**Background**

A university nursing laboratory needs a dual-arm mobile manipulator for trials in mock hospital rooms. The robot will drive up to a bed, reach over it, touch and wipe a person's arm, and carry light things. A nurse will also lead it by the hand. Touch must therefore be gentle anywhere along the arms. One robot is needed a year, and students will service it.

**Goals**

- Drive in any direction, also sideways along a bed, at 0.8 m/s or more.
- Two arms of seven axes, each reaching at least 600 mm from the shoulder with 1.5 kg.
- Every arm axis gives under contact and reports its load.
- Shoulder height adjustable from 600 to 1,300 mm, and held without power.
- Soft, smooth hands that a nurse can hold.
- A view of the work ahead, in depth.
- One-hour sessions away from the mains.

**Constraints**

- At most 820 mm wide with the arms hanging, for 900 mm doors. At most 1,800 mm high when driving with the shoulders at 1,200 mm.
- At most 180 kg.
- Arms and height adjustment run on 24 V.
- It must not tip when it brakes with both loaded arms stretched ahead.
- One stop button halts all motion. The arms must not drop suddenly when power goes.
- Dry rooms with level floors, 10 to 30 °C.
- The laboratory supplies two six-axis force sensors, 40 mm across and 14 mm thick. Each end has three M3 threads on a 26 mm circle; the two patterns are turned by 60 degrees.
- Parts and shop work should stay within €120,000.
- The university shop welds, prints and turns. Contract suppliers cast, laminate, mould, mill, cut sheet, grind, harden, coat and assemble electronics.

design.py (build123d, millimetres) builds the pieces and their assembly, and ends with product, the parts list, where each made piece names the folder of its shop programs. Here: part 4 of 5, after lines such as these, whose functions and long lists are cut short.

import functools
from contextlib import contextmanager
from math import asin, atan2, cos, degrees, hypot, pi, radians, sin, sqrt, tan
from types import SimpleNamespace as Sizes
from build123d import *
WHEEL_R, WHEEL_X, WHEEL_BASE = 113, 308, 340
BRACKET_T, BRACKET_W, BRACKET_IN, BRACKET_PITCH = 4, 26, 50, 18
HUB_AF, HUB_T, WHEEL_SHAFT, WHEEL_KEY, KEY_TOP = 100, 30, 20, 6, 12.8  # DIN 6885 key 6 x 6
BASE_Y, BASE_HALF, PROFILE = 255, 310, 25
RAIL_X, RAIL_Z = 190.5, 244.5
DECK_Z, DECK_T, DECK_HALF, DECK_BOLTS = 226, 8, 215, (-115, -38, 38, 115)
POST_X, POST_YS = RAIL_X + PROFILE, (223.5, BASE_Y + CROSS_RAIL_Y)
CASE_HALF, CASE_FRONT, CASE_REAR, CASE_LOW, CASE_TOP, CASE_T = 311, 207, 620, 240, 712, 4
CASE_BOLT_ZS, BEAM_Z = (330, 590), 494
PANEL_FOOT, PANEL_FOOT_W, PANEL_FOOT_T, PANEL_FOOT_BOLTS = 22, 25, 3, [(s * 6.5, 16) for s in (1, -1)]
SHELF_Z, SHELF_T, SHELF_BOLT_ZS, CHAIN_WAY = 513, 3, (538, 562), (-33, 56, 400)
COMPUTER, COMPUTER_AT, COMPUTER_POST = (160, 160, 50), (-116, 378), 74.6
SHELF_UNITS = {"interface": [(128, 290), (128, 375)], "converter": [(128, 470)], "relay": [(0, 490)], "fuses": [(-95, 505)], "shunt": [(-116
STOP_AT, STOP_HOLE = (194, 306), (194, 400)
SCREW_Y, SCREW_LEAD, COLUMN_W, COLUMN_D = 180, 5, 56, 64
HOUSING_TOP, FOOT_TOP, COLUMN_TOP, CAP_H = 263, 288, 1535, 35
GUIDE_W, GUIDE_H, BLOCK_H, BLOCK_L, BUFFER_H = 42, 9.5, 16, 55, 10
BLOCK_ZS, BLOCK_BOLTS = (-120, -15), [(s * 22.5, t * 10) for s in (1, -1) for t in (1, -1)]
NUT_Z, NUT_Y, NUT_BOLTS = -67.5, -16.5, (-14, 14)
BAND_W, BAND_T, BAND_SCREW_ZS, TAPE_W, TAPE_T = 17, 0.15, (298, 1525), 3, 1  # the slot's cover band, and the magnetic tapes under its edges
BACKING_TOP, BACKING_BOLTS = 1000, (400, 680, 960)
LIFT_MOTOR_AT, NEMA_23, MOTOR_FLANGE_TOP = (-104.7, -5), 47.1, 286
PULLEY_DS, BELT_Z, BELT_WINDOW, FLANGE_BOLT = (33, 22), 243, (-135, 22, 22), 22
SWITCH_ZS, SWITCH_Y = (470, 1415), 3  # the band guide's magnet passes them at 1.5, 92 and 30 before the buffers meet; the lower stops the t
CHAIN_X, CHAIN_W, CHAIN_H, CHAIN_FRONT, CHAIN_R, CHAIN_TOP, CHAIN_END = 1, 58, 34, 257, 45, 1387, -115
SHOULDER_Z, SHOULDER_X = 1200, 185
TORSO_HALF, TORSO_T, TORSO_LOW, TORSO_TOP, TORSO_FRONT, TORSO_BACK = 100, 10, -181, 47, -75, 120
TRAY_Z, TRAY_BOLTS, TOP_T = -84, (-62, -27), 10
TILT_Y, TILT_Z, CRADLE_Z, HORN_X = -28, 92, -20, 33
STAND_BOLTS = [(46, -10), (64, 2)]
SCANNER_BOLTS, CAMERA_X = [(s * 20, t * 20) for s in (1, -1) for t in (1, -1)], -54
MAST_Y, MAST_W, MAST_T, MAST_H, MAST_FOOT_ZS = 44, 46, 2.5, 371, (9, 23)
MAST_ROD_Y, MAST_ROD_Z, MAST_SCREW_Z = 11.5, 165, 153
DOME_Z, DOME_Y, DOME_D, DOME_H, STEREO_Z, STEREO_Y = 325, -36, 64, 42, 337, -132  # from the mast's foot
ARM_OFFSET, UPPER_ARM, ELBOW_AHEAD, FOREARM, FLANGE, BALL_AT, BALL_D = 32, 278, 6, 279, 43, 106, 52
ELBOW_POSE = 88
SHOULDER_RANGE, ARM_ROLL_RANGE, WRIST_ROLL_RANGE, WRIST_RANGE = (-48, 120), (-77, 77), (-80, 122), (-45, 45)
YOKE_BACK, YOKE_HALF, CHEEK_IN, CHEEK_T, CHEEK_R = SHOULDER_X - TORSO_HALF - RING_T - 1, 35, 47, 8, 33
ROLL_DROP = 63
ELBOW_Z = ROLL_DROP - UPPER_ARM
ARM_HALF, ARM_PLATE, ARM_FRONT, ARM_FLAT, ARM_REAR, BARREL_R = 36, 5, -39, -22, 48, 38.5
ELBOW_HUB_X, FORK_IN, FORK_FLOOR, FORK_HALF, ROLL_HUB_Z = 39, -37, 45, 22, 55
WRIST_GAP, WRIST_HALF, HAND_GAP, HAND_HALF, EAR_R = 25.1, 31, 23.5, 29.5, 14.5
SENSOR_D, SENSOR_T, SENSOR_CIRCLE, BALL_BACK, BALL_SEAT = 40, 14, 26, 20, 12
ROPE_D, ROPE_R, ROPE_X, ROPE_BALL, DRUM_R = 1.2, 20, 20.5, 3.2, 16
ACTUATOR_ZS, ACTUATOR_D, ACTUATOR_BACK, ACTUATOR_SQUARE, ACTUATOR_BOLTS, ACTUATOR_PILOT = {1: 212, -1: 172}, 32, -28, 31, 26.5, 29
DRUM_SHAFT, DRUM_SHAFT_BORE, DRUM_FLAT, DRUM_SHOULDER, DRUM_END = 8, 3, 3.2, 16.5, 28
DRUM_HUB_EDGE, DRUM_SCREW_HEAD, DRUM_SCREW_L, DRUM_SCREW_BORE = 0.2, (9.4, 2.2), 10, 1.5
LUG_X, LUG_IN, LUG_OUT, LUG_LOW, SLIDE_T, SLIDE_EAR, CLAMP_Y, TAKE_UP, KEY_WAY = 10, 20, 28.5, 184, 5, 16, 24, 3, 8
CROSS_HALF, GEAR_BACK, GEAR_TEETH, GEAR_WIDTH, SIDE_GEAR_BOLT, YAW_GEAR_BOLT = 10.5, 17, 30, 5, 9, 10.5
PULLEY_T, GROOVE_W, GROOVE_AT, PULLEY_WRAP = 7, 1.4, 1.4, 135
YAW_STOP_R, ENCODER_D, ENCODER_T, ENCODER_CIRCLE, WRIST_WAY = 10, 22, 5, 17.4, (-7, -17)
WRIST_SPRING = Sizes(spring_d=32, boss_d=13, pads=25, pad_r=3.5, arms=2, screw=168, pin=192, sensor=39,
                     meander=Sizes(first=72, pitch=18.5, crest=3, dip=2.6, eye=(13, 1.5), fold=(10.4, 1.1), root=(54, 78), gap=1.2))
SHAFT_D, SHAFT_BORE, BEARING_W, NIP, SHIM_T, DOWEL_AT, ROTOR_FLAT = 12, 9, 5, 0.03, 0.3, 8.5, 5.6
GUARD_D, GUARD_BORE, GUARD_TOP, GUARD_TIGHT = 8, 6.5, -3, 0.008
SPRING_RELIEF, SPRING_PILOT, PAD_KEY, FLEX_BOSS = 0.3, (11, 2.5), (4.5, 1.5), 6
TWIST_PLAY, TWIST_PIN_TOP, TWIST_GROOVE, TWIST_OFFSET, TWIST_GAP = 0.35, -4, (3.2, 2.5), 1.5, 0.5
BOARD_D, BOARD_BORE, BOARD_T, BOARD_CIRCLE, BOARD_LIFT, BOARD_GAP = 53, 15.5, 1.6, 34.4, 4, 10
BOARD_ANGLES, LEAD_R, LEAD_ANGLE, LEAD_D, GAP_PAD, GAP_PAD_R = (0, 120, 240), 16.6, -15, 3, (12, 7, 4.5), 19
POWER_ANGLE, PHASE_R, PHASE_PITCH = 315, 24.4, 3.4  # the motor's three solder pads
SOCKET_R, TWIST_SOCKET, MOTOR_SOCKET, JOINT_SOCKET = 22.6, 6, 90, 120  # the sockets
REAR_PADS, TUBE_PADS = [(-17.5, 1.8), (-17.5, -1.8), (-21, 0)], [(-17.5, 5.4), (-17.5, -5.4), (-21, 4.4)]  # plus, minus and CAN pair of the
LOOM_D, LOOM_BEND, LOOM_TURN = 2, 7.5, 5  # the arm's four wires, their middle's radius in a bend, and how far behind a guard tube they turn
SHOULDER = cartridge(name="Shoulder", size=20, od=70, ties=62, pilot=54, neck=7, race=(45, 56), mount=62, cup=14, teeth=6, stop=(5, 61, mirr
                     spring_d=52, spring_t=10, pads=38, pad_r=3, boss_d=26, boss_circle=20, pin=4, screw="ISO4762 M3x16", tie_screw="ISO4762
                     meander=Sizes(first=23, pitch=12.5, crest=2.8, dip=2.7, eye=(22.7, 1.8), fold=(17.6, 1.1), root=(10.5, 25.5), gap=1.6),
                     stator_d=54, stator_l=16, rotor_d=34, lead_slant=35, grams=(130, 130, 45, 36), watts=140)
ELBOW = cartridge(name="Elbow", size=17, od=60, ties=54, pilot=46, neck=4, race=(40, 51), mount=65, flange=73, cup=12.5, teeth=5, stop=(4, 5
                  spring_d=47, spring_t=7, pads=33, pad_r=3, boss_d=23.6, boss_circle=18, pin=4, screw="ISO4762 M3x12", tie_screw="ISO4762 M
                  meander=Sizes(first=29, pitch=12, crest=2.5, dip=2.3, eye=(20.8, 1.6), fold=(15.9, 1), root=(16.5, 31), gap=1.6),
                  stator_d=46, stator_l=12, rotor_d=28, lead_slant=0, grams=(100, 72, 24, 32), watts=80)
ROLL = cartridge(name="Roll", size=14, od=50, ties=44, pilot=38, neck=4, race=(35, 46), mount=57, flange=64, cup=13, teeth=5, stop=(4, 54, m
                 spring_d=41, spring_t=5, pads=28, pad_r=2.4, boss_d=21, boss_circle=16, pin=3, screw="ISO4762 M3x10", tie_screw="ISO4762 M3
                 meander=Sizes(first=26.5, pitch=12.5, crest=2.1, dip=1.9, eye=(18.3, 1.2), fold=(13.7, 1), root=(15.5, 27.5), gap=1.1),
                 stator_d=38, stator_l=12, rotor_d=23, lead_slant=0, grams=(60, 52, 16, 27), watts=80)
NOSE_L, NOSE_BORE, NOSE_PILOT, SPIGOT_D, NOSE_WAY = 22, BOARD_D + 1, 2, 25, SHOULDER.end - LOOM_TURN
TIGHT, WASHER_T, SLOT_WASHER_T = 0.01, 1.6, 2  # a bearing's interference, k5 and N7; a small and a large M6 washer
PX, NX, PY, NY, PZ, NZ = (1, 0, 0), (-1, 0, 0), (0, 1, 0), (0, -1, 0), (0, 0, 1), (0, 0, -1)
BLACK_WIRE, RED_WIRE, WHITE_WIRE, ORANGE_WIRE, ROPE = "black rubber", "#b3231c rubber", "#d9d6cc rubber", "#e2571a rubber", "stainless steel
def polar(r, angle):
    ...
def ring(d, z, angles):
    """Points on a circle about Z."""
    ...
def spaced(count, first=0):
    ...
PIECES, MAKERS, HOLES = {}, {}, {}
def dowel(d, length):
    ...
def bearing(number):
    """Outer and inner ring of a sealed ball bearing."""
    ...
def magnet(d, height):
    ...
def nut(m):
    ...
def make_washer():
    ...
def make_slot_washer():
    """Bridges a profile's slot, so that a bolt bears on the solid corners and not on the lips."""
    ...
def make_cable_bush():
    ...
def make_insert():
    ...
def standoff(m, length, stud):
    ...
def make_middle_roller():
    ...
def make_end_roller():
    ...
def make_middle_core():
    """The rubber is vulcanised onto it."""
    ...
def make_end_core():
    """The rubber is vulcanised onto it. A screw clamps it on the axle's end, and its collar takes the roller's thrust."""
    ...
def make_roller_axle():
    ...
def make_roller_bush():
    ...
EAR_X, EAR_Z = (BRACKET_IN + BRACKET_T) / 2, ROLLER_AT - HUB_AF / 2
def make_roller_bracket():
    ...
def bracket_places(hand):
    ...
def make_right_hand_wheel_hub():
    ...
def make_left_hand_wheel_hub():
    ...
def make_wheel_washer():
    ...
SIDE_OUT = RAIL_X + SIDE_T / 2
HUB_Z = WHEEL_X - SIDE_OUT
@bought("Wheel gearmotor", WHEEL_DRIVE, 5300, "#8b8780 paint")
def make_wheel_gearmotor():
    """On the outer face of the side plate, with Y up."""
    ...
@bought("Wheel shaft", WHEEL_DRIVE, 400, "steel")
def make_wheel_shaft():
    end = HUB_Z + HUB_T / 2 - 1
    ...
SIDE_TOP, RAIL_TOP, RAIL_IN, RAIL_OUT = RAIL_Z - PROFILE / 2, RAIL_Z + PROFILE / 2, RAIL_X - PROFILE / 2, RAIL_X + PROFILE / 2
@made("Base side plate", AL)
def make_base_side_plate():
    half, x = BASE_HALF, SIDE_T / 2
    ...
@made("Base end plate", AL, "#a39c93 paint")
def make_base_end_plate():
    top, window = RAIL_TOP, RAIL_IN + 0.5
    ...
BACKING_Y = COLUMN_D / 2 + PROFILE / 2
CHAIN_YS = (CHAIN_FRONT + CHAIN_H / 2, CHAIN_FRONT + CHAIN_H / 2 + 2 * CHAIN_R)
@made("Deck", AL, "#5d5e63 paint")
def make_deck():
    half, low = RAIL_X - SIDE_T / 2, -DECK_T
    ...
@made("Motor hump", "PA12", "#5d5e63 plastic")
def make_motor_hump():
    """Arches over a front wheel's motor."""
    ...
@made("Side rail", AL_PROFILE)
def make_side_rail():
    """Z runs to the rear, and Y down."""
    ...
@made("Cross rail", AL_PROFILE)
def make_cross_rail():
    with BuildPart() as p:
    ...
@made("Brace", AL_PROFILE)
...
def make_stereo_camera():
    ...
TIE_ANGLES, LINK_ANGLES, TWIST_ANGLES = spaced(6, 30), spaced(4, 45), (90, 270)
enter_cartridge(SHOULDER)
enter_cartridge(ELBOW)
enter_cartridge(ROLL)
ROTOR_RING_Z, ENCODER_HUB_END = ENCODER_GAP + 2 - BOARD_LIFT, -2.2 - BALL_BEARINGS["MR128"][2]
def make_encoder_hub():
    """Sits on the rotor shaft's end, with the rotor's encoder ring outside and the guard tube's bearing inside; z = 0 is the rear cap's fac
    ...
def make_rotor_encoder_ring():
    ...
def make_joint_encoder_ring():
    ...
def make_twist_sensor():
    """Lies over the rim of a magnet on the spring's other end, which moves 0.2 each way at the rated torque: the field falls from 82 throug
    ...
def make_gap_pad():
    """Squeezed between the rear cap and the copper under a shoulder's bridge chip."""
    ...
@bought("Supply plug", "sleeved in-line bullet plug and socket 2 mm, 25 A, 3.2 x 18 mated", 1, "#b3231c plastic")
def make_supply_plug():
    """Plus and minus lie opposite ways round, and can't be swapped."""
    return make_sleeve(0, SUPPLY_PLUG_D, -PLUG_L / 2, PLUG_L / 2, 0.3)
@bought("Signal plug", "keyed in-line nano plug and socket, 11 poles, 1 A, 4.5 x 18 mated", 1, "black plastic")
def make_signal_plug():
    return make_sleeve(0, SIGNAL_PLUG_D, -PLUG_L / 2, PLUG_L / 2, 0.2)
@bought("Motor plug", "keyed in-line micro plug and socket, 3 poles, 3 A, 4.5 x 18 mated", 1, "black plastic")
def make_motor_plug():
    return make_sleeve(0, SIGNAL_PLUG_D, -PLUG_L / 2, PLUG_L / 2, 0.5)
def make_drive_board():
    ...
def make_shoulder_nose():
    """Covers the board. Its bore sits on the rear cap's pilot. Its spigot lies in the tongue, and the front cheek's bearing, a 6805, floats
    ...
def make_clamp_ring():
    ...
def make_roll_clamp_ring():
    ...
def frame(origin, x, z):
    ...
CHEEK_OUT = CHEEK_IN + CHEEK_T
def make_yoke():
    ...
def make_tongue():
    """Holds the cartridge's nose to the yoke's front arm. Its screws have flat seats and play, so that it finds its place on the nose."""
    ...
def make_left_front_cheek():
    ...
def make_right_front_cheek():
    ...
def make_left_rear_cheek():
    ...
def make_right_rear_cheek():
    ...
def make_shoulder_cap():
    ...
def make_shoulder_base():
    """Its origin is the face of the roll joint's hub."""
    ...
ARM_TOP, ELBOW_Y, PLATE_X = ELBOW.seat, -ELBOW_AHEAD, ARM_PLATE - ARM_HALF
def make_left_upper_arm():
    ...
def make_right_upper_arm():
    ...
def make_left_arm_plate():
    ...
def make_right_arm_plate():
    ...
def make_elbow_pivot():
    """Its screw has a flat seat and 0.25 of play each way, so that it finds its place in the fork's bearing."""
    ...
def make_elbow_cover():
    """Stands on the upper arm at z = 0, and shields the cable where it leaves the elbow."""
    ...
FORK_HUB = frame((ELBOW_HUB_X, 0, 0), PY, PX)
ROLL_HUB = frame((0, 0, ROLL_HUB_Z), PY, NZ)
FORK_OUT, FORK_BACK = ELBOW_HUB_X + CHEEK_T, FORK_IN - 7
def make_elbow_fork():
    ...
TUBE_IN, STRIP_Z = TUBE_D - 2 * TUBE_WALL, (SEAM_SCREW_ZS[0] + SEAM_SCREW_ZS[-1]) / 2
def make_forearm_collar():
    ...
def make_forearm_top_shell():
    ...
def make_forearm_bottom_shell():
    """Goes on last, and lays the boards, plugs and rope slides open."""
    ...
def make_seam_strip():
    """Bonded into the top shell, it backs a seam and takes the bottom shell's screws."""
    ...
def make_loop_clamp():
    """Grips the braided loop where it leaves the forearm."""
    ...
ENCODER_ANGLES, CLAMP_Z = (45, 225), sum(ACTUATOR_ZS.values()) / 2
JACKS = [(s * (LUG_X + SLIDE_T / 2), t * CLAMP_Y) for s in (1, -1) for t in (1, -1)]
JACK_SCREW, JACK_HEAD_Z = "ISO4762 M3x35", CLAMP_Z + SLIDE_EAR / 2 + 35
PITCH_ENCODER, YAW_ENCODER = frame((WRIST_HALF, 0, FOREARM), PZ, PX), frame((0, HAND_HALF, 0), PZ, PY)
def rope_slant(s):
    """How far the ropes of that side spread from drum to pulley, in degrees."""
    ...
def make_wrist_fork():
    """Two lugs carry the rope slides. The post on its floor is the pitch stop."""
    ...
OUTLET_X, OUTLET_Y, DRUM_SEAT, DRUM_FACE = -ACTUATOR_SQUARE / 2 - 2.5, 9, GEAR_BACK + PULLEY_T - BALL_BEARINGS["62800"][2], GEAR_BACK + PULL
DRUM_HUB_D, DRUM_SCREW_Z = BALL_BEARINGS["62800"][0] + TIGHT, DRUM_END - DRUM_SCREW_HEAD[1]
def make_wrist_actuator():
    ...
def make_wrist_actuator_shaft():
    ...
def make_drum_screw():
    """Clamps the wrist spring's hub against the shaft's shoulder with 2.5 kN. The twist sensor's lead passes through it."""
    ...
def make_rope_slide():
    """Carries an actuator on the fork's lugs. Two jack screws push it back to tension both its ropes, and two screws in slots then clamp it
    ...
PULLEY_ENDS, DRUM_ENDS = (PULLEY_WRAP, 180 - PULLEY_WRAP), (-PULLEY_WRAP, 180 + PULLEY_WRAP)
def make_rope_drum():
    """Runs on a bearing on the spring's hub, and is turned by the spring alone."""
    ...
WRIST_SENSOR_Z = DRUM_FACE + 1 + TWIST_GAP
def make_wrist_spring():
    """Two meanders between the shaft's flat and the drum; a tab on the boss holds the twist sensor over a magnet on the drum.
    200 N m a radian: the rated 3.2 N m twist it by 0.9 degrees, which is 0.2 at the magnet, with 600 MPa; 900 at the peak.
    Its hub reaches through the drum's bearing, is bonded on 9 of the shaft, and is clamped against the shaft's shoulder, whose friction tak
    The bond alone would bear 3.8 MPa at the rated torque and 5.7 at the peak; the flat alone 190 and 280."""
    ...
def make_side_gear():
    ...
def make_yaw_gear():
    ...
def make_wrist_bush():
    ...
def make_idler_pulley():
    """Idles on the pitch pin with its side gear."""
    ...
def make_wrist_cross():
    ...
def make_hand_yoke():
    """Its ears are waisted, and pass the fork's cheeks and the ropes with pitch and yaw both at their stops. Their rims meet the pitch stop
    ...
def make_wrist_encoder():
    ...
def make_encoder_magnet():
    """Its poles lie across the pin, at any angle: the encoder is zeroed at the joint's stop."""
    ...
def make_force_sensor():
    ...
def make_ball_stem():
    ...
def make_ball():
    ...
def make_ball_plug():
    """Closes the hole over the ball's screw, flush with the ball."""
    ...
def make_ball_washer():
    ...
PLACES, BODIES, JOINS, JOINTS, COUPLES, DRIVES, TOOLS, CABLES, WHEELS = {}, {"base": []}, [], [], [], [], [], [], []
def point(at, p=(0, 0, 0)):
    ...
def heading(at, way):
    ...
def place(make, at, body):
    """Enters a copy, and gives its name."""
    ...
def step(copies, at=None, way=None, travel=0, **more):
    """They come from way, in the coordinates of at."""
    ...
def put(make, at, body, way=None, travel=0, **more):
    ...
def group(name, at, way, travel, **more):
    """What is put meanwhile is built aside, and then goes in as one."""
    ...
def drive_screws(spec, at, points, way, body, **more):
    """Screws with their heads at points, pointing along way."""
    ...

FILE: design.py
def screw_down(copy, stage=1):
    """Puts a screw into each of the copy's clearance holes of that stage."""
    name, _, number = copy.rpartition("-")
    MAKERS[name]()
    body, batches = next(b for b, copies in BODIES.items() if copy in copies), {}
    for h in HOLES[name]:
        if getattr(h, "screw", None) and h.stage == stage:
            batches.setdefault((h.screw, h.way), []).append(Vector(h.at) + Vector(h.way) * (h.bore[1] if h.bore else 0))
    for (spec, way), points in batches.items():
        drive_screws(spec, PLACES[name][int(number) - 1], points, way, body)


def fit(make, at, body, way, travel):
    """Puts a piece and its screws."""
    screw_down(copy := put(make, at, body, way, travel))
    return copy


def put_nuts(at, points, way, m=6, body="base", travel=16):
    step([place(nut(m), at * Location(Plane(p, z_dir=way)), body) for p in points], at, way, travel)


def put_washers(make, points, way):
    """On the faces at points, which look along way."""
    step([place(make, Location(Plane(p, z_dir=way)), "base") for p in points], HERE, tuple(way), 16)


def panel_screws(length, points, way):
    """Hand-tight, on washers that spare the acrylic."""
    put_washers(make_washer, points, -Vector(way))
    drive_screws(f"ISO7380 M6x{length}", HERE, [Vector(p) - Vector(way) * WASHER_T for p in points], way, "base")


def profile_screws(length, points, way):
    """Their heads bear on a slotted profile."""
    put_washers(make_slot_washer, points, -Vector(way))
    drive_screws(f"ISO7380 M6x{length}", HERE, [Vector(p) - Vector(way) * SLOT_WASHER_T for p in points], way, "base")


def profile_nuts(points, way):
    put_washers(make_slot_washer, points, way)
    put_nuts(HERE, [Vector(p) + Vector(way) * SLOT_WASHER_T for p in points], way)


def through_bolts(points, way):
    """Through two profiles."""
    profile_screws(60, points, way)
    profile_nuts([Vector(p) + Vector(way) * 2 * PROFILE for p in points], way)


def put_bush(at, body, wall):
    JOINS.append([put(make_cable_bush, at, body, PZ, 12), wall, "press"])


def press_pins(d, length, at, points, body, *hosts, bedded=None):
    """Dowels that stand on points, along the z of at, and are tight in each of hosts. In the copy bedded they have play, and are bonded."""
    step(pins := [place(dowel(d, length), at * Pos(*p), body) for p in points], at, PZ, length + 14)
    JOINS.extend([pin, host, "press"] for pin in pins for host in hosts)
    JOINS.extend([pin, bedded, "glue"] for pin in pins if bedded)
    return pins


def bond(make, at, body, way, travel, host):
    JOINS.append([copy := put(make, at, body, way, travel), host, "glue"])
    return copy


def put_bearing(number, at, way, travel, outer_body, inner_body, housing=None):
    outer, inner = [place(make, at, body) for make, body in zip(bearing(number), (outer_body, inner_body))]
    step([outer, inner], at, way, travel)
    if housing:
        JOINS.append([outer, housing, "press"])
    return outer, inner


def hinge(name, on, moves, at, axis, span=None):
    JOINTS.append({"name": name, "type": "hinge", "on": on, "moves": moves, "at": point(at), "axis": heading(at, axis), **({"range": list(span)} if span else {})})


HERE = Location()


def corners_of(stretches, least):
    """Body, place and radius of each corner."""
    return [(body, Vector(point(at, p[:3])), max([least, *p[3:]])) for body, at, *points in stretches for p in points]


def cable(d, finish, *stretches):
    """Each stretch: body, place, and corners (x, y, z) or (x, y, z, radius). Corners are rounded to three diameters unless they say more."""
    corners = corners_of(stretches, 3.05 * d)
    ways = [(b[1] - a[1]).normalized() for a, b in zip(corners, corners[1:])]
    through = [(*corners[0][:2], ways[0])]
    for (body, at, radius), a, b in zip(corners[1:], ways, ways[1:] + ways[-1:]):
        setback = radius * tan(radians(a.get_angle(b)) / 2)
        for spot, way in ((at - a * setback, a), (at + b * setback, b)):
            if (spot - through[-1][1]).length > 0.2:
                through.append((body, spot, way))
    CABLES.append({"d": d, "finish": finish, "through": [[body, [round(v, 2) for v in spot], [round(v, 4) for v in way]] for body, spot, way in through]})


def side_by_side(offset, corners):
    """The corners, each a stretch, of a wire that starts at offset from its loom's middle and keeps its place in the loom."""
    ways = [(b[1] - a[1]).normalized() for a, b in zip(corners, corners[1:])]
    wire = []
    for (body, at, radius), a, b in zip(corners, ways[:1] + ways, ways + ways[-1:]):
        mitre = offset - a * (offset.dot(b) / (1 + a.dot(b)))
        wire.append((body, HERE, (*(at + mitre), radius - offset.dot(b) / max(a.cross(b).length, 0.01))))
        offset = mitre - b * mitre.dot(b)
    return wire


def put_plug(make, *ends):
    """A mated pair between two stretches of one corner each, where its wires end. Its halves are threaded in with their looms,
    and mated before the cover over them goes on; the order lists an arm's pairs together, after the arm."""
    (body, a, _), (_, b, _) = corners_of(ends, 0)
    step([place(make, Location(Plane((a + b) / 2, z_dir=b - a)), body)], in_place="threaded")


def wrap(r, first, last, z):
    """Corners that take a rope round a drum about Z."""
    count = 2 + int(abs(last - first) // 120)
    turn = (last - first) / count
    return [(*polar(r / cos(radians(turn / 2)), first + turn * (k + 0.5)), z, 0.94 * r) for k in range(count)]


SOCKET_TOP, OVER_BOARD, LOOM_ARCH, BUS_WIRES = BOARD_T + 2.9, 6.2, 11.1, (RED_WIRE, BLACK_WIRE, WHITE_WIRE)


def board_place(c, at, level=0):
    return at * frame((0, 0, c.board - level * (BOARD_GAP + BOARD_T)), PX, NZ)


def put_boards(unit, count=1):
    """Each board stands clear on three standoffs. The first drives the cartridge; straight links pass the bus down to it from the last, whose body and place it gives."""
    c, case, first = unit.c, unit.case, board_place(unit.c, unit.at)
    if c is SHOULDER:
        bond(make_gap_pad, first * Rot(0, 0, POWER_ANGLE) * Pos(GAP_PAD_R, 0, -BOARD_LIFT), case, PZ, 15, unit.cap)
    for level in range(count):
        at, high = board_place(c, unit.at, level), BOARD_GAP if level else BOARD_LIFT
        step([place(standoff(2, high, 4), at * Pos(*p), case) for p in ring(BOARD_CIRCLE, -high, BOARD_ANGLES)], at, PZ, 15)
        put(make_drive_board, at, case, PZ, 20)
        if level:
            for pad, finish in zip(REAR_PADS if level == count - 1 else TUBE_PADS, BUS_WIRES):
                cable(LOOM_D, finish, (case, at, (*pad, 0), (*pad, -BOARD_GAP)))
        else:
            JOINS.append([put(make_joint_encoder_ring, unit.hub_at * Pos(0, 0, c.end), unit.output, NZ, 15), unit.guard, "press"])
    drive_screws("ISO4762 M2x4", at, ring(BOARD_CIRCLE, BOARD_T, BOARD_ANGLES), NZ, case)
    inside = c.rear + 2 - c.cap
    for k, finish in zip((-1, 0, 1), BUS_WIRES):
        lead = Vector(polar(LEAD_R, LEAD_ANGLE)) + polar(0.77, 120 * k - 90)
        winding = lead + polar(inside * tan(radians(c.lead_slant)), LEAD_ANGLE)
        pad = Vector(PHASE_PITCH * k, 0.3 * abs(k) - PHASE_R).rotate(Axis.Z, POWER_ANGLE - 270)
        cable(1.3, finish, (case, first, (winding.X, winding.Y, -BOARD_LIFT - inside), (lead.X, lead.Y, -BOARD_LIFT), (lead.X, lead.Y, OVER_BOARD), (pad.X, pad.Y, OVER_BOARD), (pad.X, pad.Y, BOARD_T)))
    wall, level = GUARD_BORE / 2 - 0.3, 0.6 - TWIST_GROOVE[1]
    cable(0.3, ORANGE_WIRE, (unit.output, unit.hub_at, (TWIST_OFFSET, c.boss_circle / 2 - 2, level), (TWIST_OFFSET, wall - 0.4, level), (TWIST_OFFSET, wall - 0.4, c.end - 1.2), (0, 9, c.end - 1.2)),
          (case, first, (*polar(16, 300), OVER_BOARD + 1), (*polar(SOCKET_R, TWIST_SOCKET), OVER_BOARD + 1), (*polar(SOCKET_R, TWIST_SOCKET), SOCKET_TOP)))
    return case, at


def build_cartridge(c, joint, at, hub_at, case, output, ratio, rating):
    """at: its housing, on the body case; hub_at: its hub, on the body output.
    The flexspline is meshed in the circular spline while it is round and in plain view; the wave generator enters last, with the motor."""
    rotor, past_guard = joint + " rotor", 10 - c.end
    gear_case = put(c.make_gear_housing, at, case)
    put(c.make_outer_shim, at * Pos(0, 0, c.seat - SHIM_T), case, PZ, 15)
    with group(joint + " hub", at, PZ, past_guard):  # pressed in by the bearing's outer ring
        hub = put(c.make_hub, hub_at, output)
        guard = put(c.make_guard, hub_at, output, NZ, 15)
        put(c.make_inner_shim, hub_at * Pos(0, 0, -c.neck), output, NZ, past_guard)
        bond(make_twist_sensor, hub_at * Pos(TWIST_OFFSET, c.boss_circle / 2, -TWIST_GROOVE[1]), output, PZ, 8, hub)
        step(races := [place(c.make_outer_race, at, case), place(c.make_inner_race, hub_at, output)], at, NZ, past_guard)
        with group(joint + " spring", at, NZ, past_guard):  # an anvil inside the cup backs its boss and stops the pins, so the diaphragm bears nothing
            cup = put(c.make_flexspline, hub_at, output)
            spring = put(c.make_spring, hub_at, output, PZ, 15)
            pins = press_pins(c.pin, TWIST_PIN_TOP - c.boss + FLEX_BOSS, hub_at, ring(c.boss_circle, c.boss - FLEX_BOSS, TWIST_ANGLES), output, cup, bedded=spring)
            screw_down(spring)
            bond(magnet(3, 1), hub_at * Pos(0, c.boss_circle / 2, TWIST_PIN_TOP), output, PZ, 10, pins[0])
        screw_down(hub)
    put(c.make_circular_spline, at, case, NZ, past_guard + c.spline)
    with group(joint + " motor", at, NZ, past_guard + c.spline, note="the rotor is turned slowly as the wave generator enters; an even drag over a whole turn shows a centred mesh"):
        housing = put(c.make_motor_housing, at, case)
        coil = bond(c.make_stator, at, case, NZ, 40, housing)
        _, front = put_bearing("6801", at * Pos(0, 0, c.web - 7), NZ, 45, case, rotor, housing)
        shaft = put(c.make_shaft, at, rotor, NZ, 60)
        magnets = bond(c.make_rotor, at, rotor, NZ, 45, shaft)
        with group(joint + " rear cap", at, NZ, 30):
            cap = put(c.make_rear_cap, at, case)
            _, rear = put_bearing("6801", at * Pos(0, 0, c.cap + 1), PZ, 15, case, rotor, cap)
        encoder_hub = bond(make_encoder_hub, at * Pos(0, 0, c.cap), rotor, NZ, 15, shaft)
        bond(make_rotor_encoder_ring, at * Pos(0, 0, c.cap + ROTOR_RING_Z), rotor, NZ, 15, encoder_hub)
        wave = bond(c.make_wave_generator, at, rotor, PZ, 30, shaft)
    if c is not SHOULDER:
        screw_down(cap)
    steady = put_bearing("MR128", at * Pos(0, 0, c.cap + ENCODER_HUB_END), NZ, 15, rotor, output)
    JOINS.extend([[races[0], gear_case, "press"], [races[1], hub, "press"], [guard, hub, "press"], [steady[0], encoder_hub, "glue"], [steady[1], guard, "press"],
                  [front, shaft, "press"], [rear, shaft, "glue"]])
    hinge(rotor, case, rotor, at * Pos(0, 0, c.web - 4.5), PZ)
    COUPLES.append({"follows": rotor, "drive": joint, "ratio": ratio, "between": [wave, cup], "unit": True})
    DRIVES.append({"joint": joint, "by": [coil, magnets], **dict(zip(("rated", "peak", "speed"), rating))})
    return Sizes(c=c, at=at, hub_at=hub_at, case=case, output=output, hub=hub, guard=guard, cap=cap)


def put_dowels(unit, length, sunk):
    """Two dowels through a link into the cartridge's hub."""
    press_pins(3, length, unit.hub_at, ring(2 * DOWEL_AT, -sunk, (0, 180)), unit.output, unit.hub)


def put_stop_pin(unit, at, mount, s):
    """In the ring mount, which lies at at; it stands 3 above the hub's face. s: 1 on the left arm, -1 on the right."""
    d, circle, angles = unit.c.stop
    left_first = angles[::-1] if unit.c is SHOULDER else angles
    return press_pins(d, 10, at, ring(circle, -7, [left_first[0 if s > 0 else -1]]), unit.case, mount)[0]


SHOULDER_RATING, ELBOW_RATING, ROLL_RATING, WRIST_RATING = (28, 40, 120), (11, 20, 120), (5, 8, 150), (4, 6, 150)


def put_encoder(at, body, pin, pin_body, pin_end):
    """An absolute encoder on the face at, and its magnet on the end of the joint's pin."""
    bond(make_encoder_magnet, at * Pos(0, 0, pin_end), pin_body, PZ, 10, pin)
    fit(make_wrist_encoder, at, body, PZ, 10)


def side_frame(s, x=0):
    """On the pitch axis, looking outward."""
    return frame((s * x, 0, 0), (0, s, 0), (s, 0, 0))

def build_hand(side, at):
    """at: the wrist's centre. Gives the cross and the yaw gear."""
    hand, cross = f"{side} hand", f"{side} wrist"
    yoke = put(make_hand_yoke, at, hand)
    put(make_force_sensor, at * Pos(0, 0, FLANGE), hand, PZ, 20)
    screw_down(yoke)
    stem = fit(make_ball_stem, at * Pos(0, 0, FLANGE + SENSOR_T), hand, PZ, 20)
    ball = bond(make_ball, at * Pos(0, 0, BALL_AT), hand, PZ, 55, stem)
    fit(make_ball_washer, at * Pos(0, 0, BALL_AT + BALL_SEAT), hand, PZ, 20)
    bond(make_ball_plug, at * Pos(0, 0, BALL_AT), hand, PZ, 15, ball)
    gear = put(make_yaw_gear, at * frame((0, 0, 0), PZ, PY), hand, NX, 40)
    press_pins(3, 12, at * YAW_ENCODER, ring(2 * YAW_GEAR_BOLT, -12, (90, 270)), hand, gear, bedded=yoke)
    screw_down(yoke, 2)
    block = put(make_wrist_cross, at, cross, NZ, 45)
    for s in (-1, 1):  # each pin goes in through the empty seat; a sleeve then presses its bearing home by both rings
        ear_at = at * frame((0, s * HAND_HALF, 0), PZ, (0, s, 0))
        pin, = press_pins(6, 26, ear_at, [(0, 0, -26)], cross, block)
        JOINS.append([pin, put_bearing("686", ear_at * Pos(0, 0, -5), PZ, 15, hand, cross, yoke)[1], "press"])
    put_encoder(at * YAW_ENCODER, hand, pin, cross, 0)
    press_pins(4, 12, at * frame((0, -HAND_HALF, 0), PZ, NY), [(-YAW_STOP_R, 0, -13)], cross, block)
    TOOLS.append({"on": ball, "at": point(at, (0, 0, BALL_AT)), "payload_kg": 1.5})
    return block, gear


def build_idler(body, at):
    """A side gear of the differential with its pulley; at: the wrist's centre, looking outward. Gives the gear."""
    with group(body, at, PZ, 25):
        gear = put(make_side_gear, at, body)
        pulley = put(make_idler_pulley, at * Pos(0, 0, GEAR_BACK), body, PZ, 15)
        press_pins(3, 12, at, ring(2 * SIDE_GEAR_BOLT, GEAR_BACK + PULLEY_T - 12, (90, 270)), body, gear, bedded=pulley)
        screw_down(pulley)
        for bush_at, host in ((frame((0, 0, CROSS_HALF + 1), PX, NZ), gear), (Pos(0, 0, GEAR_BACK + PULLEY_T), pulley)):
            JOINS.append([put(make_wrist_bush, at * bush_at, body, PZ, 10), host, "press"])
    return gear


WRIST_SIDES = ((1, "pitch", "yaw"), (-1, "yaw", "pitch"))
TENSIONING = "tensioning: lay both ropes on, pitch the hand aside, turn both jack screws evenly with a ball-end key until the ropes pull 100 N, then tighten both clamp screws"


def actuator_place(at, s):
    return at * Pos(0, 0, ACTUATOR_ZS[s]) * side_frame(s)


def wrist_sensor_place(at):
    return at * Rot(0, 0, WRIST_SPRING.sensor - 90) * Pos(0, WRIST_SPRING.pads / 2, 0)


def build_rope_drive(motor, forearm, at, slide_at):
    """An actuator with its slide, drum and spring. Gives its case and its shaft."""
    c, sensor_at = WRIST_SPRING, wrist_sensor_place(at)
    step(pair := [place(make_wrist_actuator, at, forearm), place(make_wrist_actuator_shaft, at, motor)])
    fit(make_rope_slide, slide_at, forearm, PZ, 25)
    with group(motor + " drum", at, PZ, 15):
        drum = put(make_rope_drum, at * Pos(0, 0, GEAR_BACK), motor)
        _, inner = put_bearing("62800", at * Pos(0, 0, DRUM_SEAT), PZ, 12, motor, motor, drum)
        spring = put(make_wrist_spring, at, motor, PZ, 10)
        press_pins(3, 8, at, ring(c.pads, DRUM_END - 8, spaced(c.arms, c.pin)), motor, spring, drum)
        screw_down(spring)
        bond(magnet(3, 1), sensor_at * Pos(-TWIST_OFFSET, 0, DRUM_FACE), motor, PZ, 10, drum)
        bond(make_twist_sensor, sensor_at * Pos(0, 0, WRIST_SENSOR_Z), motor, PZ, 8, spring)
    put(make_drum_screw, at * Pos(0, 0, DRUM_SCREW_Z), motor, PZ, DRUM_SCREW_L + 8)
    JOINS.extend([[inner, spring, "press"], [spring, pair[1], "glue"]])  # nothing is pressed onto the actuator
    return pair


def build_wrist(side, at):
    """at: the forearm. The two pulleys pitch the hand when they turn together, and yaw it when they turn against each other.
    The ropes are tensioned last; in service the same is done with the bottom shell off, and through the top shell's two holes."""
    forearm, cross, centre = f"{side} forearm", f"{side} wrist", at * Pos(0, 0, FOREARM)
    fork = put(make_wrist_fork, at, forearm)
    drive_screws(JACK_SCREW, at, [(*spot, JACK_HEAD_Z) for spot in JACKS], NZ, forearm, note=f"only started: they stand {TAKE_UP} back until the ropes are on")
    with group(f"{side} hand", at, PZ, 45):
        block, yaw_gear = build_hand(side, centre)
        gears = [build_idler(f"{side} {axis} idler", centre * side_frame(s)) for s, axis, _ in WRIST_SIDES]
    pin, = press_pins(6, 60, centre * side_frame(1), [(0, 0, -30)], cross, block)
    for s in (1, -1):  # a sleeve presses each bearing home by both rings, while the anvil backs the pin's other end and the fork
        JOINS.append([pin, put_bearing("686", centre * side_frame(s, WRIST_HALF - 5), PZ, 15, forearm, cross, fork)[1], "press"])
    put_encoder(at * PITCH_ENCODER, forearm, pin, cross, 30 - WRIST_HALF)
    for s, axis, other in WRIST_SIDES:
        motor, motor_at = f"{side} {axis} motor", actuator_place(at, s)
        with group(motor, at, NZ, 75):
            pair = build_rope_drive(motor, forearm, motor_at, motor_at * Rot(0, 0, 180 * (ACTUATOR_ZS[s] > CLAMP_Z)))
        for t, note in ((1, "finger-tight: it guides the slide, which lies forward against its jack screws"), (-1, TENSIONING)):
            drive_screws("ISO7380 M4x12", at, [(s * (LUG_X + SLIDE_T), t * CLAMP_Y, CLAMP_Z)], (-s, 0, 0), forearm, note=note)
        hinge(motor, forearm, motor, motor_at * Pos(0, 0, LUG_X), PZ)
        DRIVES.append({"joint": f"{side} wrist {axis}", "by": pair, **dict(zip(("rated", "peak", "speed"), WRIST_RATING)), "with": f"{side} wrist {other}"})
    hinge(f"{side} wrist pitch", forearm, cross, centre, NX, WRIST_RANGE)
    hinge(f"{side} wrist yaw", cross, f"{side} hand", centre, PY, WRIST_RANGE)
    for (s, axis, _), gear in zip(WRIST_SIDES, gears):
        hinge(f"{side} {axis} idler", cross, f"{side} {axis} idler", centre * side_frame(s, GEAR_BACK), PZ)
        COUPLES.append({"follows": f"{side} {axis} idler", "drive": f"{side} wrist yaw", "ratio": -1, "between": [gear, yaw_gear]})
        rope_idler(side, s, axis, at)
    # Each motor follows both pitch and yaw, by the same ratio, and both drums give on their springs
    COUPLES.extend([{"follows": f"{side} pitch motor", "drive": f"{side} wrist pitch", "ratio": -ROPE_R / DRUM_R, "cable": True},
                    {"follows": f"{side} yaw motor", "drive": f"{side} yaw idler", "ratio": ROPE_R / DRUM_R, "cable": True}])


def rope_idler(side, s, axis, at):
    """Two ropes straight from a drum to its pulley, each with a swaged ball at both ends."""
    drum, pulley = actuator_place(at, s) * Pos(0, 0, ROPE_X), at * Pos(0, 0, FOREARM) * side_frame(s, ROPE_X)
    for t, start, leave, end in zip((1, -1), DRUM_ENDS, (-rope_slant(s), 180 + rope_slant(s)), PULLEY_ENDS):
        level = t * GROOVE_AT
        (*coils, run_off), (run_on, *turns) = wrap(DRUM_R, start, leave, level), wrap(ROPE_R, leave, end, level)
        cable(ROPE_D, ROPE, (f"{side} {axis} motor", drum, (*polar(DRUM_R, start), level), *coils), (f"{side} forearm", drum, run_off),
              (f"{side} wrist", pulley, run_on), (f"{side} {axis} idler", pulley, *turns, (*polar(ROPE_R, end), level)))


AHEAD = (0, -sin(radians(ELBOW_POSE)), -cos(radians(ELBOW_POSE)))


def build_forearm(side, s, at, fork_at):
    forearm, elbow, roll, hub_at = f"{side} forearm", f"{side} elbow fork", f"{side} wrist roll", at * ROLL_HUB
    put(make_forearm_collar, at, forearm)
    with group(roll, at, NZ, 80):
        unit = build_cartridge(ROLL, roll, hub_at, hub_at, forearm, elbow, -100 * s, ROLL_RATING)
    put_stop_pin(unit, hub_at, fit(make_roll_clamp_ring, hub_at, forearm, PZ, 15), s)
    board = put_boards(unit, 3)
    fork = put(make_elbow_fork, fork_at, elbow, NZ, 15)
    put_dowels(unit, 14, 5)
    screw_down(fork, 2)
    put_bush(hub_at, elbow, fork)
    with group(f"{side} top shell", at, PY, 50):
        top = put(make_forearm_top_shell, at, forearm)
        for turn in (0, 180):
            bond(make_seam_strip, at * Pos(0, 0, STRIP_Z) * Rot(0, turn, 0), forearm, NX, 10, top)
        fit(make_loop_clamp, at, forearm, PY, 15)
    screw_down(top)
    with group(f"{side} wrist", at, NY, 75):
        build_wrist(side, at)
    screw_down(top, 2)
    wire_wrist(side, at)
    bottom = fit(make_forearm_bottom_shell, at, forearm, NY, 45)
    screw_down(bottom, 2)
    screw_down(bottom, 3)
    hinge(roll, elbow, forearm, at * Pos(0, 0, ROLL_HUB_Z + 6.5), (0, 0, s), WRIST_ROLL_RANGE)
    return fork, board


def build_shoulder_unit(joint, at, case, output, s):
    """A shoulder's cartridge, closed by its nose once the board's two looms are led out. Gives cartridge and board."""
    board = put_boards(unit := build_cartridge(SHOULDER, joint, at, at, case, output, 120 * s, SHOULDER_RATING))
    nose = fit(make_shoulder_nose, at, case, NZ, 25)
    put_bush(at * frame((-NOSE_BORE / 2 - 0.5, 0, NOSE_WAY), PZ, NX), case, nose)
    return unit, board


def build_arm(side, s):
    """s: 1 for the left arm, -1 for the right."""
    out, yoke, shoulder, upper, elbow = (s, 0, 0), f"{side} yoke", f"{side} shoulder", f"{side} upper arm", f"{side} elbow fork"
    pitch, swing, twist, bend = (f"{side} {j}" for j in ("shoulder pitch", "abduction", "arm roll", "elbow"))
    centre = Pos(s * SHOULDER_X, 0, SHOULDER_Z)
    first, second = centre * frame((-s * YOKE_BACK, 0, 0), PZ, out), centre * frame((0, CHEEK_IN, 0), out, PY)
    arm = centre * Pos(s * ARM_OFFSET, 0, -ROLL_DROP)
    third, knee = arm * frame((0, 0, 0), out, PZ), arm * Pos(0, ELBOW_Y, ELBOW_Z)
    fourth, fork_at, forearm = knee * frame((s * ELBOW_HUB_X, 0, 0), PY, out) * Rot(0, 0, -120 * s), knee * frame((0, 0, 0), out, AHEAD), knee * frame((0, 0, 0), PX, AHEAD)

    with group(pitch, first, PZ, 115):
        unit, pitch_board = build_shoulder_unit(pitch, first, "torso", yoke, s)
        mount = fit(make_shoulder_ring, first * frame((0, 0, -SHOULDER.neck), NX, PZ), "torso", PZ, 15)
        put_stop_pin(unit, first * Rot(0, 0, 180), mount, s)
    screw_down(mount, 2)
    frame_piece = put(make_yoke, centre * frame((0, 0, 0), out, (0, 0, s)), yoke, PX, 15)
    put_dowels(unit, 16, 7)
    screw_down(frame_piece)
    put_bush(first * Pos(0, 0, 3), yoke, frame_piece)
    with group(swing, second, NZ, 120, turn={"at": point(centre), "axis": PY, "angle": 180}):
        unit, swing_board = build_shoulder_unit(swing, second, yoke, shoulder, s)
        put(make_tongue, centre * frame((0, 1 - CHEEK_IN, 0), out, PY), yoke, NZ, 25)
    screw_down(frame_piece, 2)
    screw_down(frame_piece, 3)
    rear = put(make_left_rear_cheek if s > 0 else make_right_rear_cheek, centre * frame((0, CHEEK_IN, 0), NX, PY), shoulder, PZ, 15)
    put_dowels(unit, 14, 7)
    screw_down(rear)
    put_bush(second, shoulder, rear)
    with group(f"{side} front cheek", HERE, NY, 20):  # its bearing slides onto the nose by hand, on anti-fretting paste
        cheek_at = centre * frame((0, -CHEEK_IN, 0), PX, NY)
        front = put(make_left_front_cheek if s > 0 else make_right_front_cheek, cheek_at, shoulder)
        put_bearing("6805", cheek_at * Pos(0, 0, 1), PZ, 15, shoulder, yoke, front)
        fit(make_shoulder_cap, centre * frame((0, -CHEEK_OUT, 0), out, NY), shoulder, PZ, 15)

    with group(f"{side} arm", HERE, NZ, 30):
        screw_down(put(make_left_upper_arm if s > 0 else make_right_upper_arm, arm, upper))
        with group(twist, third, PZ, 75):
            twist_board = put_boards(twist_unit := build_cartridge(ELBOW, twist, third * Rot(0, 0, 30), third, upper, shoulder, 100 * s, ELBOW_RATING))
        put_stop_pin(twist_unit, twist_unit.at, fit(make_clamp_ring, twist_unit.at, upper, PZ, 15), s)
        with group(bend, fourth, PZ, 75):
            bend_board = put_boards(unit := build_cartridge(ELBOW, bend, fourth, fork_at * FORK_HUB, upper, elbow, 100 * s, ELBOW_RATING))
        fit(make_clamp_ring, fourth, upper, PZ, 15)
        fit(make_left_arm_plate if s > 0 else make_right_arm_plate, arm, upper, (-s, 0, 0), 15)
        with group(f"{side} forearm", forearm, PZ, 85):
            fork, last_board = build_forearm(side, s, forearm, fork_at)
        pivot_at = fork_at * frame((FORK_BACK, 0, 0), PZ, NX)
        put_bearing("6801", pivot_at * Pos(0, 0, -BEARING_W), PZ, 15, elbow, upper, fork)
        pivot = put(make_elbow_pivot, pivot_at, upper, PZ, 25)
        put_dowels(unit, 12, 5)
        screw_down(fork)
        screw_down(pivot)  # last, so that it takes its line from the output bearing
        fit(make_elbow_cover, knee * frame((s * ARM_HALF, 0, 0), PY, out), upper, PZ, 25)
        base = put(make_shoulder_base, third, shoulder, PZ, 15)
        put_dowels(twist_unit, 12, 5)
        screw_down(base)
        put_bush(third, shoulder, base)
    screw_down(front, 2)
    screw_down(rear, 2)

    hinge(pitch, "torso", yoke, first * Pos(0, 0, -9.5), (0, 0, -s), SHOULDER_RANGE)
    hinge(swing, yoke, shoulder, centre, (0, -s, 0), (-20, 122))
    hinge(twist, shoulder, upper, third * Pos(0, 0, -6.5), (0, 0, s), ARM_ROLL_RANGE)
    hinge(bend, upper, elbow, knee, NX, (-ELBOW_POSE, 144 - ELBOW_POSE))
    wire_arm(side, s, centre, arm, fork_at, forearm, [pitch_board, swing_board, twist_board, bend_board, last_board])


def put_roller(make_core, make, at, body, way, travel):
    """A core with the rubber that is vulcanised onto it. Gives both."""
    with group(f"{make.title} {len(PLACES.get(make.title, [])) + 1}", at, way, travel):
        core, tyre = put(make_core, at, body), put(make, at, body, PZ, 55)
    JOINS.append([tyre, core, "overmould"])
    return core, tyre


def build_wheel(name, at, hand, clocked):
    """at: the outer face of the side plate, on the axle."""
    centre, rollers = at * Pos(0, 0, HUB_Z) * Rot(0, 0, clocked), []
    with group(name, at, PZ, 70):
        put(make_right_hand_wheel_hub if hand > 0 else make_left_hand_wheel_hub, centre, name)
        brackets = [fit(make_roller_bracket, centre * spot, name, PZ, 15) for spot in bracket_places(hand)]
        for k, (bracket, spot) in enumerate(zip(brackets, bracket_places(hand)), 1):
            roller, axis = f"{name} roller {k}", centre * spot * frame((0, 0, EAR_Z), PZ, PX)
            ends = [axis, axis * Rot(180, 0, 0)]
            JOINS.extend([put(make_roller_bush, end * Pos(0, 0, BRACKET_IN / 2 + BRACKET_T), name, PZ, 10), bracket, "press"] for end in ends)
            pairs = [put_roller(make_middle_core, make_middle_roller, axis, roller, PX, 50)]
            bond(make_roller_axle, axis, roller, PZ, 155, pairs[0][0])
            pairs += [put_roller(make_end_core, make_end_roller, end, roller, PZ, 55) for end in ends]
            for core, _ in pairs[1:]:
                screw_down(core)
            hinge(roller, name, roller, axis, PZ)  # free; the floor turns it
            rollers += [tyre for _, tyre in pairs]
    fit(make_wheel_washer, centre * Pos(0, 0, HUB_T / 2), name, PZ, 40)
    hinge(name, "base", name, at * Pos(0, 0, 68), (0, 0, heading(at, PZ)[0]))
    WHEELS.append([name, *rollers])


def build_lift():
    at, torso = Pos(0, SCREW_Y, 0), Pos(0, 0, SHOULDER_Z)
    foot = put(make_column_foot, at * Pos(0, 0, HOUSING_TOP), "base")
    rings = [put_bearing("7001", at * Pos(0, 0, FOOT_TOP - 16 + 8 * k), PZ, 25, "base", "lift screw")[1] for k in (0, 1)]  # a matched pair, back to back
    fit(make_bearing_lid, at * Pos(0, 0, FOOT_TOP), "base", PZ, 15)
    nut_at = at * Pos(0, 0, SHOULDER_Z + NUT_Z)
    with group("ball screw", at, PZ, 60):  # its upper bearing is pressed on by the inner ring, and the column passes over it
        step(screw_set := [place(make_ball_screw, at, "lift screw"), place(make_ball_nut, nut_at, "torso")])
        JOINS.append([put_bearing("6000", at * Pos(0, 0, COLUMN_TOP + 1), PZ, 65, "base", "lift screw")[1], screw_set[0], "press"])
    column = put(make_column, at, "base", PZ, 1320)
    for s in (1, -1):
        bond(make_magnetic_tape, at * Pos(-COLUMN_X, NUT_Y + s * (BAND_W - TAPE_W) / 2, 0), "base", NX, 15, column)
    housing = put(make_belt_housing, at * Pos(0, 0, HOUSING_TOP), "base", NZ, 40)
    screw_down(housing)
    cap = fit(make_column_cap, at * Pos(0, 0, COLUMN_TOP), "base", PZ, 65)
    bond(make_screw_brake_hub, at * Pos(0, 0, COLUMN_TOP + CAP_H), "lift screw", PZ, 35, screw_set[0])
    fit(make_screw_brake, at * Pos(0, 0, COLUMN_TOP + CAP_H), "base", PZ, 40)
    face = at * Pos(0, -COLUMN_Y, 0)
    step(guide := [place(make_guide_rail, face, "base"), *[place(make_guide_block, face * Pos(0, 0, SHOULDER_Z + z), "torso") for z in BLOCK_ZS]], at, NY, 30)
    screw_down(guide[0])
    buffers = [put(make_end_buffer, face * Pos(0, 0, z), "base", NY, 20) for z in (FOOT_TOP, COLUMN_TOP - BUFFER_H)]
    motor_at, flange_at, pulley_at = (at * Pos(*LIFT_MOTOR_AT, z) for z in (MOTOR_FLANGE_TOP, HOUSING_TOP, BELT_Z))
    with group("lift motor", at, PZ, 60):
        step(motor := [place(make_lift_motor, motor_at, "base"), place(make_lift_motor_shaft, motor_at, "lift motor")])
        with group("pulley shaft", motor_at, NZ, 25):  # its head stands on the anvil, and the bearing is pressed on by its inner ring
            shaft = put(make_pulley_shaft, motor_at, "lift motor")
            outer, inner = put_bearing("6902", flange_at, NZ, 45, "base", "lift motor")
        drive_screws("ISO4026 M4x6", motor_at, [(10 - SHAFT_FLAT, 0, SOCKET_SET_Z)], NX, "lift motor")
        flange = put(make_motor_flange, flange_at, "base", NZ, 60)
        screw_down(motor[0])
        JOINS.extend([[inner, shaft, "press"], [outer, flange, "glue"]])
        small = put(make_motor_pulley, pulley_at, "lift motor", NZ, 30)
        drive_screws("ISO4026 M4x4", pulley_at, [(8 - SHAFT_FLAT, 0, PULLEY_SET_Z)], NX, "lift motor")
    drive_screws("ISO4762 M5x20", flange_at, [(s * FLANGE_BOLT, 0, -7) for s in (1, -1)], PZ, "base")
    large = put(make_screw_pulley, at * Pos(0, 0, BELT_Z), "lift screw", NZ, 50)
    fit(make_ball_washer, at * frame((0, 0, BELT_Z - 8), PX, NZ), "lift screw", PZ, 15)  # clamps pulley and inner rings
    belt = put(make_lift_belt, at * Pos(0, 0, BELT_Z), "base", in_place="wound")  # an endless belt, slipped on with the motor slid in
    fit(make_nut_carrier, nut_at, "torso", NX, 25)
    carriage = fit(make_carriage, torso, "torso", NY, 20)
    put(make_backing_post, at * Pos(0, BACKING_Y, 0), "base", PY, 40)
    profile_screws(35, [(s * PROFILE / 2, SCREW_Y + COLUMN_Y + PROFILE, z) for s in (1, -1) for z in BACKING_BOLTS], NY)
    bracket = fit(make_chain_bracket, torso, "torso", PX, 90)
    for z in SWITCH_ZS:
        fit(make_limit_switch, at * Pos(-COLUMN_X, SWITCH_Y, z), "base", NX, 15)
    JOINS.extend([[buffers[0], foot, "glue"], [buffers[1], cap, "glue"], *[[other, screw_set[0], "press"] for other in (large, *rings)]])
    JOINTS.append({"name": "lift", "type": "slide", "on": "base", "moves": "torso", "at": point(face, (0, -6, SHOULDER_Z + NUT_Z)), "axis": PZ, "range": LIFT_RANGE,
                   "after": {"left shoulder pitch": 50, "right shoulder pitch": 50}})  # the arms need to be raised only for the lowest 120
    hinge("lift screw", "base", "lift screw", at * Pos(0, 0, FOOT_TOP - 8), PZ)
    hinge("lift motor", "base", "lift motor", motor_at, PZ)
    COUPLES.extend([{"follows": "lift screw", "drive": "lift", "ratio": -360 / SCREW_LEAD, "between": screw_set, "unit": True},
                    {"follows": "lift motor", "drive": "lift screw", "between": [small, large], "belt": belt}])
    DRIVES.append({"joint": "lift", "by": motor, "rated": 900, "peak": 1500, "speed": 100, "brake": True})
    return carriage, bracket, [{"joint": "lift", "at": end, "between": pair} for end, pair in zip(LIFT_RANGE, zip(guide[1:], buffers))]


def cover_slot():
    """Gives the cover band, and what it slides over."""
    at = Pos(0, SCREW_Y, SHOULDER_Z + NUT_Z)
    band, guide = fit(make_cover_band, at, "base", NX, 30), fit(make_band_guide, at, "torso", PY, 30)
    bond(magnet(4, 2), at * frame((SWITCH_MAGNET_X, BAND_GUIDE_BACK - 2, 0), PX, PY), "torso", PZ, 10, guide)
    return [[band, guide], [band, "Nut carrier-1"]]

def build_torso():
    at = Pos(0, 0, SHOULDER_Z)
    left = put(make_left_torso_side, at, "torso")
    put(make_torso_back, at, "torso", NX, 15)
    put(make_torso_floor, at, "torso", NX, 15)
    with group("tray", at, NX, 15):
        tray = put(make_torso_tray, at, "torso")
        put(make_bus_hub, at * Pos(0, TRAY_Y, TRAY_Z + 4), "torso", PZ, 15)
        screw_down(tray)
    with group("head", at, NX, 15):
        top = put(make_torso_top, at, "torso")
        with group("mast", at, PZ, 15):
            mast_at = at * Pos(0, MAST_Y, TORSO_TOP)
            put(make_mast_foot, mast_at, "torso")
            fit(make_mast, mast_at, "torso", NY, 45)
            put(make_mast_rod, mast_at * frame((40, MAST_ROD_Y, MAST_ROD_Z), PY, PX), "torso", PZ, 70)
            for s in (1, -1):
                put_nuts(mast_at, [(s * (MAST_W / 2 - MAST_T), MAST_ROD_Y, MAST_SCREW_Z)], (-s, 0, 0), 4, "torso")
                put_nuts(mast_at, [(s * MAST_W / 2, MAST_ROD_Y, MAST_ROD_Z)], (s, 0, 0), 4, "torso", 20)
            for make_bracket, make, spot in ((make_dome_bracket, make_mirror_dome, Pos(0, DOME_Y, DOME_Z)), (make_stereo_bracket, make_stereo_camera, STEREO_SEAT)):
                with group(make.title, mast_at, NY, 90):
                    bracket = put(make_bracket, mast_at, "torso")
                    put(make, mast_at * spot, "torso", NY, 80)
                    screw_down(bracket, 2)
            screw_down(bracket)
            put_nuts(mast_at, [(x, MAST_T, z) for x, z in STEREO_BOLTS], PY, 4, "torso")
        screw_down(top)
        head = at * Pos(0, TILT_Y, TILT_Z)
        with group("scanner", at, PZ, 15):
            stand = put(make_servo_stand, head, "torso")
            step(inserts := [place(make_insert, at * frame((x, y, TORSO_TOP), PX, NZ), "torso") for x, y in STAND_BOLTS], at, NZ, 15)
            JOINS.extend([insert, stand, "press"] for insert in inserts)
            step(servo := [place(make_servo, head, "torso"), place(make_servo_horn, head, "scanner")], head, PZ, 45)
            screw_down(stand)
            cradle = fit(make_scanner_cradle, head, "scanner", NX, 15)
            put(make_scanner, head * Pos(SCANNER_X, 0, CRADLE_Z), "scanner", NY, 70)
            put(make_camera, head * Pos(CAMERA_X, 0, CRADLE_Z), "scanner", PZ, 15)
            screw_down(cradle, 2)
        screw_down(top, 2)
    screw_down(left)
    fit(make_right_torso_side, at, "torso", NX, 15)
    fit(make_chest_bar, at, "torso", NY, 15)
    hinge("scanner tilt", "torso", "scanner", head * Pos(SERVO_X[0] + 6, 0, 0), PX, (-30, 50))
    DRIVES.append({"joint": "scanner tilt", "by": servo, "rated": 1, "peak": 3, "speed": 300})


def build_rack():
    corners = [(s * POST_X, y) for s in (1, -1) for y in POST_YS]
    for x, y in corners:
        put(make_rack_post, Pos(x, y, 0), "base", (x / POST_X, 0, 0), 15)
    for s in (1, -1):
        through_bolts([(s * (RAIL_OUT + PROFILE), POST_YS[0], RAIL_Z)], (-s, 0, 0))
        profile_screws(65, [(s * (RAIL_OUT + PROFILE), POST_YS[1], RAIL_Z)], (-s, 0, 0))
    with group("shelf", HERE, PY, 380):
        top = Pos(0, 0, SHELF_Z)
        shelf = put(make_shelf, top, "base")
        for make, spots in zip((make_sensor_interface, make_converter, make_safety_relay, make_fuse_block, make_shunt_regulator), SHELF_UNITS.values()):
            for spot in spots:
                put(make, top * Pos(*spot), "base", PZ, 15)
        screw_down(shelf)
    screw_down(shelf, 2)
    for s in (1, -1):
        profile_nuts([(s * (RAIL_OUT + PROFILE), y, z) for y in POST_YS for z in SHELF_BOLT_ZS], (s, 0, 0))
    for k in (0, 1):
        level = top * Pos(*COMPUTER_AT, k * COMPUTER[2])
        step([place(standoff(4, COMPUTER[2], 7), level * Pos(*spot), "base") for spot in COMPUTER_POSTS], level, PZ, 70)
        if not k:
            put_nuts(level, [(*spot, -SHELF_T) for spot in COMPUTER_POSTS], NZ, 4)
        put(make_computer, level, "base", PZ, 70)
    fit(make_computer_lid, level * Pos(0, 0, COMPUTER[2]), "base", PZ, 15)
    put(make_rack_beam, frame((0, POST_YS[1] + PROFILE, BEAM_Z), PY, PX), "base", PX, 15)
    through_bolts([(s * POST_X, POST_YS[1] + 1.5 * PROFILE, BEAM_Z) for s in (1, -1)], NY)


def build_enclosure():
    """The hood comes off after six screws, and lays batteries, computers and relay open."""
    put(make_left_front_panel, Pos(0, CASE_FRONT, 0), "base", PX, 220)
    put(make_right_front_panel, frame((0, CASE_FRONT + CASE_T, 0), NX, PZ), "base", PX, 280)
    spots = [(s * POST_X, z) for s in (1, -1) for z in CASE_BOLT_ZS]
    panel_screws(40, [(x, CASE_FRONT, z) for x, z in spots], PY)
    profile_nuts([(x, CASE_FRONT + CASE_T + PROFILE, z) for x, z in spots], PY)
    fit(make_panel_foot, foot := Pos(RAIL_X, CASE_FRONT, RAIL_TOP), "base", PZ, 25)
    put_nuts(foot, [(x, CASE_T, z) for x, z in PANEL_FOOT_BOLTS], PY, 4)
    with group("hood", HERE, None, 0, path=[[0, 0, 8], [0, 430, 0]]):
        top = put(make_top_panel, Pos(0, 0, CASE_TOP), "base")
        sides = [put(make_side_panel, Pos(s * (CASE_HALF - CASE_T / 2), 0, 0), "base", (s, 0, 0), 15) for s in (1, -1)]
        rear = put(make_rear_panel, Pos(0, CASE_REAR, 0), "base", PY, 15)
        step([place(make, Pos(*STOP_AT, CASE_TOP), "base") for make in (make_stop_box, make_stop_button)], HERE, PZ, 15)
        screw_down(top)
        put(make_grommet, Pos(*STOP_HOLE, CASE_TOP), "base", PZ, 12)
    panel_screws(16, [(s * POST_X, y, CASE_TOP) for s in (1, -1) for y in POST_YS], NZ)
    for s in (1, -1):
        panel_screws(16, [(s * CASE_HALF, POST_YS[1] + PROFILE, BEAM_Z)], (-s, 0, 0))
    JOINS.extend([[top, rear, "glue"], *[[side, panel, "glue"] for side in sides for panel in (top, rear)]])


# Each wheel: name, side, place along y, hand, and how far it has turned
WHEEL_PLACES = [("front left wheel", 1, -1, -1, 52), ("front right wheel", -1, -1, 1, 40), ("rear left wheel", 1, 1, 1, 58), ("rear right wheel", -1, 1, -1, 20)]


def axle_of(s, t):
    return frame((s * SIDE_OUT, BASE_Y + t * WHEEL_BASE / 2, WHEEL_R), (0, s, 0), (s, 0, 0))


# Electrics
# 24 V, 80 A   two 12 V 35 Ah batteries in series -> fuse box with isolator -> safety relay (red and black, 7) -> fuse block, by a switched and a standing feed (7)
#              every branch from the fuse block has a 15 A fuse and two cores of 1.5 mm2 (7)
#   switched   fuse block -> shunt regulator, which holds the rail under 31 V when the drives feed back
#              fuse block -> lift motor with its own driver, encoder and power-off brake, 7.5 A; its two limit switches (3); the ball screw's brake and encoder (4), which it compares with its own; its commands and height by CAN from the computer (white, 5)
#              fuse block -> chain (one orange cable an arm) -> bus hub. All seven axes at rated torque and full speed take 350 W; the computer holds an arm under that, 14.7 A
#              bus hub -> the arm's loom: red and black (2; 1.5 mm2, ETFE, 6 W a metre at 15 A) and a CAN pair (white, 2), terminated in the hub and on the wrist roll's board
#              the loom goes in and out at each of the seven drive boards, and is parted by plugs between every two joints
#              drive board, 8 A fuse, 6 A peak -> motor (three leads, 1.3; at the wrist one cable with a plug, 2.6)
#              a cartridge's board reads its two encoder rings with its own chips, and its twist sensor by a flat lead (0.3)
#              a wrist's board, set to 2.5 A, reads its actuator's encoder and the pitch or yaw encoder (1.3), and the twist sensor through the actuator's shaft (0.3); each lead has a plug
#   standing   fuse block -> converter, 240 W; no drive hangs on it but the tilt servo, which a relay in the bus hub cuts off when the switched 24 V go
# 18 V, 11 A   converter -> two computers (4.5); the computer's real-time Ethernet -> chain (orange, 7) -> bus hub
# 12 V, 3 A    converter -> chain (orange, 7) -> bus hub -> scanner (5), tilt servo (3), stereo camera (white, 4), and at 5 V the camera (4)
#              converter -> two force sensor interfaces (4) -> computers (green, 5); each interface -> chain -> loom -> braided loop (9) -> force sensor (grey, 2)
# 72 V, 30 A   each traction pack -> its pack switch, with isolator, contactor and mains charger (9) -> its wheel controller (9) -> two gearmotors with their encoders (9);
#              switch panel (white, 4) and CAN (5). The controllers are set to 0.89 m/s and 1.5 m/s2; with the lift at the top and both arms out the robot would tip at 2.4
# Stop         the button's two contacts (6) -> safety relay: at once its outputs brake the wheels by their controllers (5), and arms and lift by the computer (3).
#              Half a second later its contactor drops arms and lift, and after a second it drops both pack switches' contactors (4).
#              Without power both the lift's brakes fall in, and on each drive board three power FETs short the motor through 0.1 ohm a phase: a loaded, outstretched arm sinks at 10 degrees a second.
#              They close whenever the bridge is disabled, at any speed, and bear the 15 to 45 A of a short at full speed
HUB_BACK, HUB_PLUG_Z = TRAY_Y + 22, TRAY_Z + 16
SENSOR_WIRE, CHAIN_ARCH, CHAIN_OUT_X, UNIT_TOP = "#77797c rubber", CHAIN_TOP - CHAIN_H / 2, 46, SHELF_Z + 50


def from_fuse(k, level):
    """Up from an outlet of the fuse block."""
    x, y = SHELF_UNITS["fuses"][0]
    return [(x + 37 - 10 * k, y - 15, z) for z in (SHELF_Z + 35, level)]


def through_chain(x, low, drop_y=390):
    """From the shelf's notch down, into the chain's foot, and out of its moving end to the level low in the torso."""
    return (("base", HERE, (x, drop_y, 470), (x, 410, 330), (x, 410, DECK_Z + 17), (x, CHAIN_YS[1], DECK_Z + 17), (x, CHAIN_YS[1], CHAIN_ARCH, CHAIN_R), (x, CHAIN_YS[0], CHAIN_ARCH, CHAIN_R)),
            ("torso", Pos(0, 0, SHOULDER_Z), (x, CHAIN_YS[0], low)))


def to_pad(board, corner, pad, from_tube):
    """A wire's way from the loom's corner behind a cartridge onto its pad, where it is soldered in and staked with silicone."""
    body, at = board
    x, y, z = (at.inverse() * Pos(*corner[2][:3])).position
    return [(body, at, p) for p in ([(x, y, LOOM_ARCH), (*pad, LOOM_ARCH)] if from_tube else [(pad[0], y, z)]) + [(*pad, BOARD_T)]]
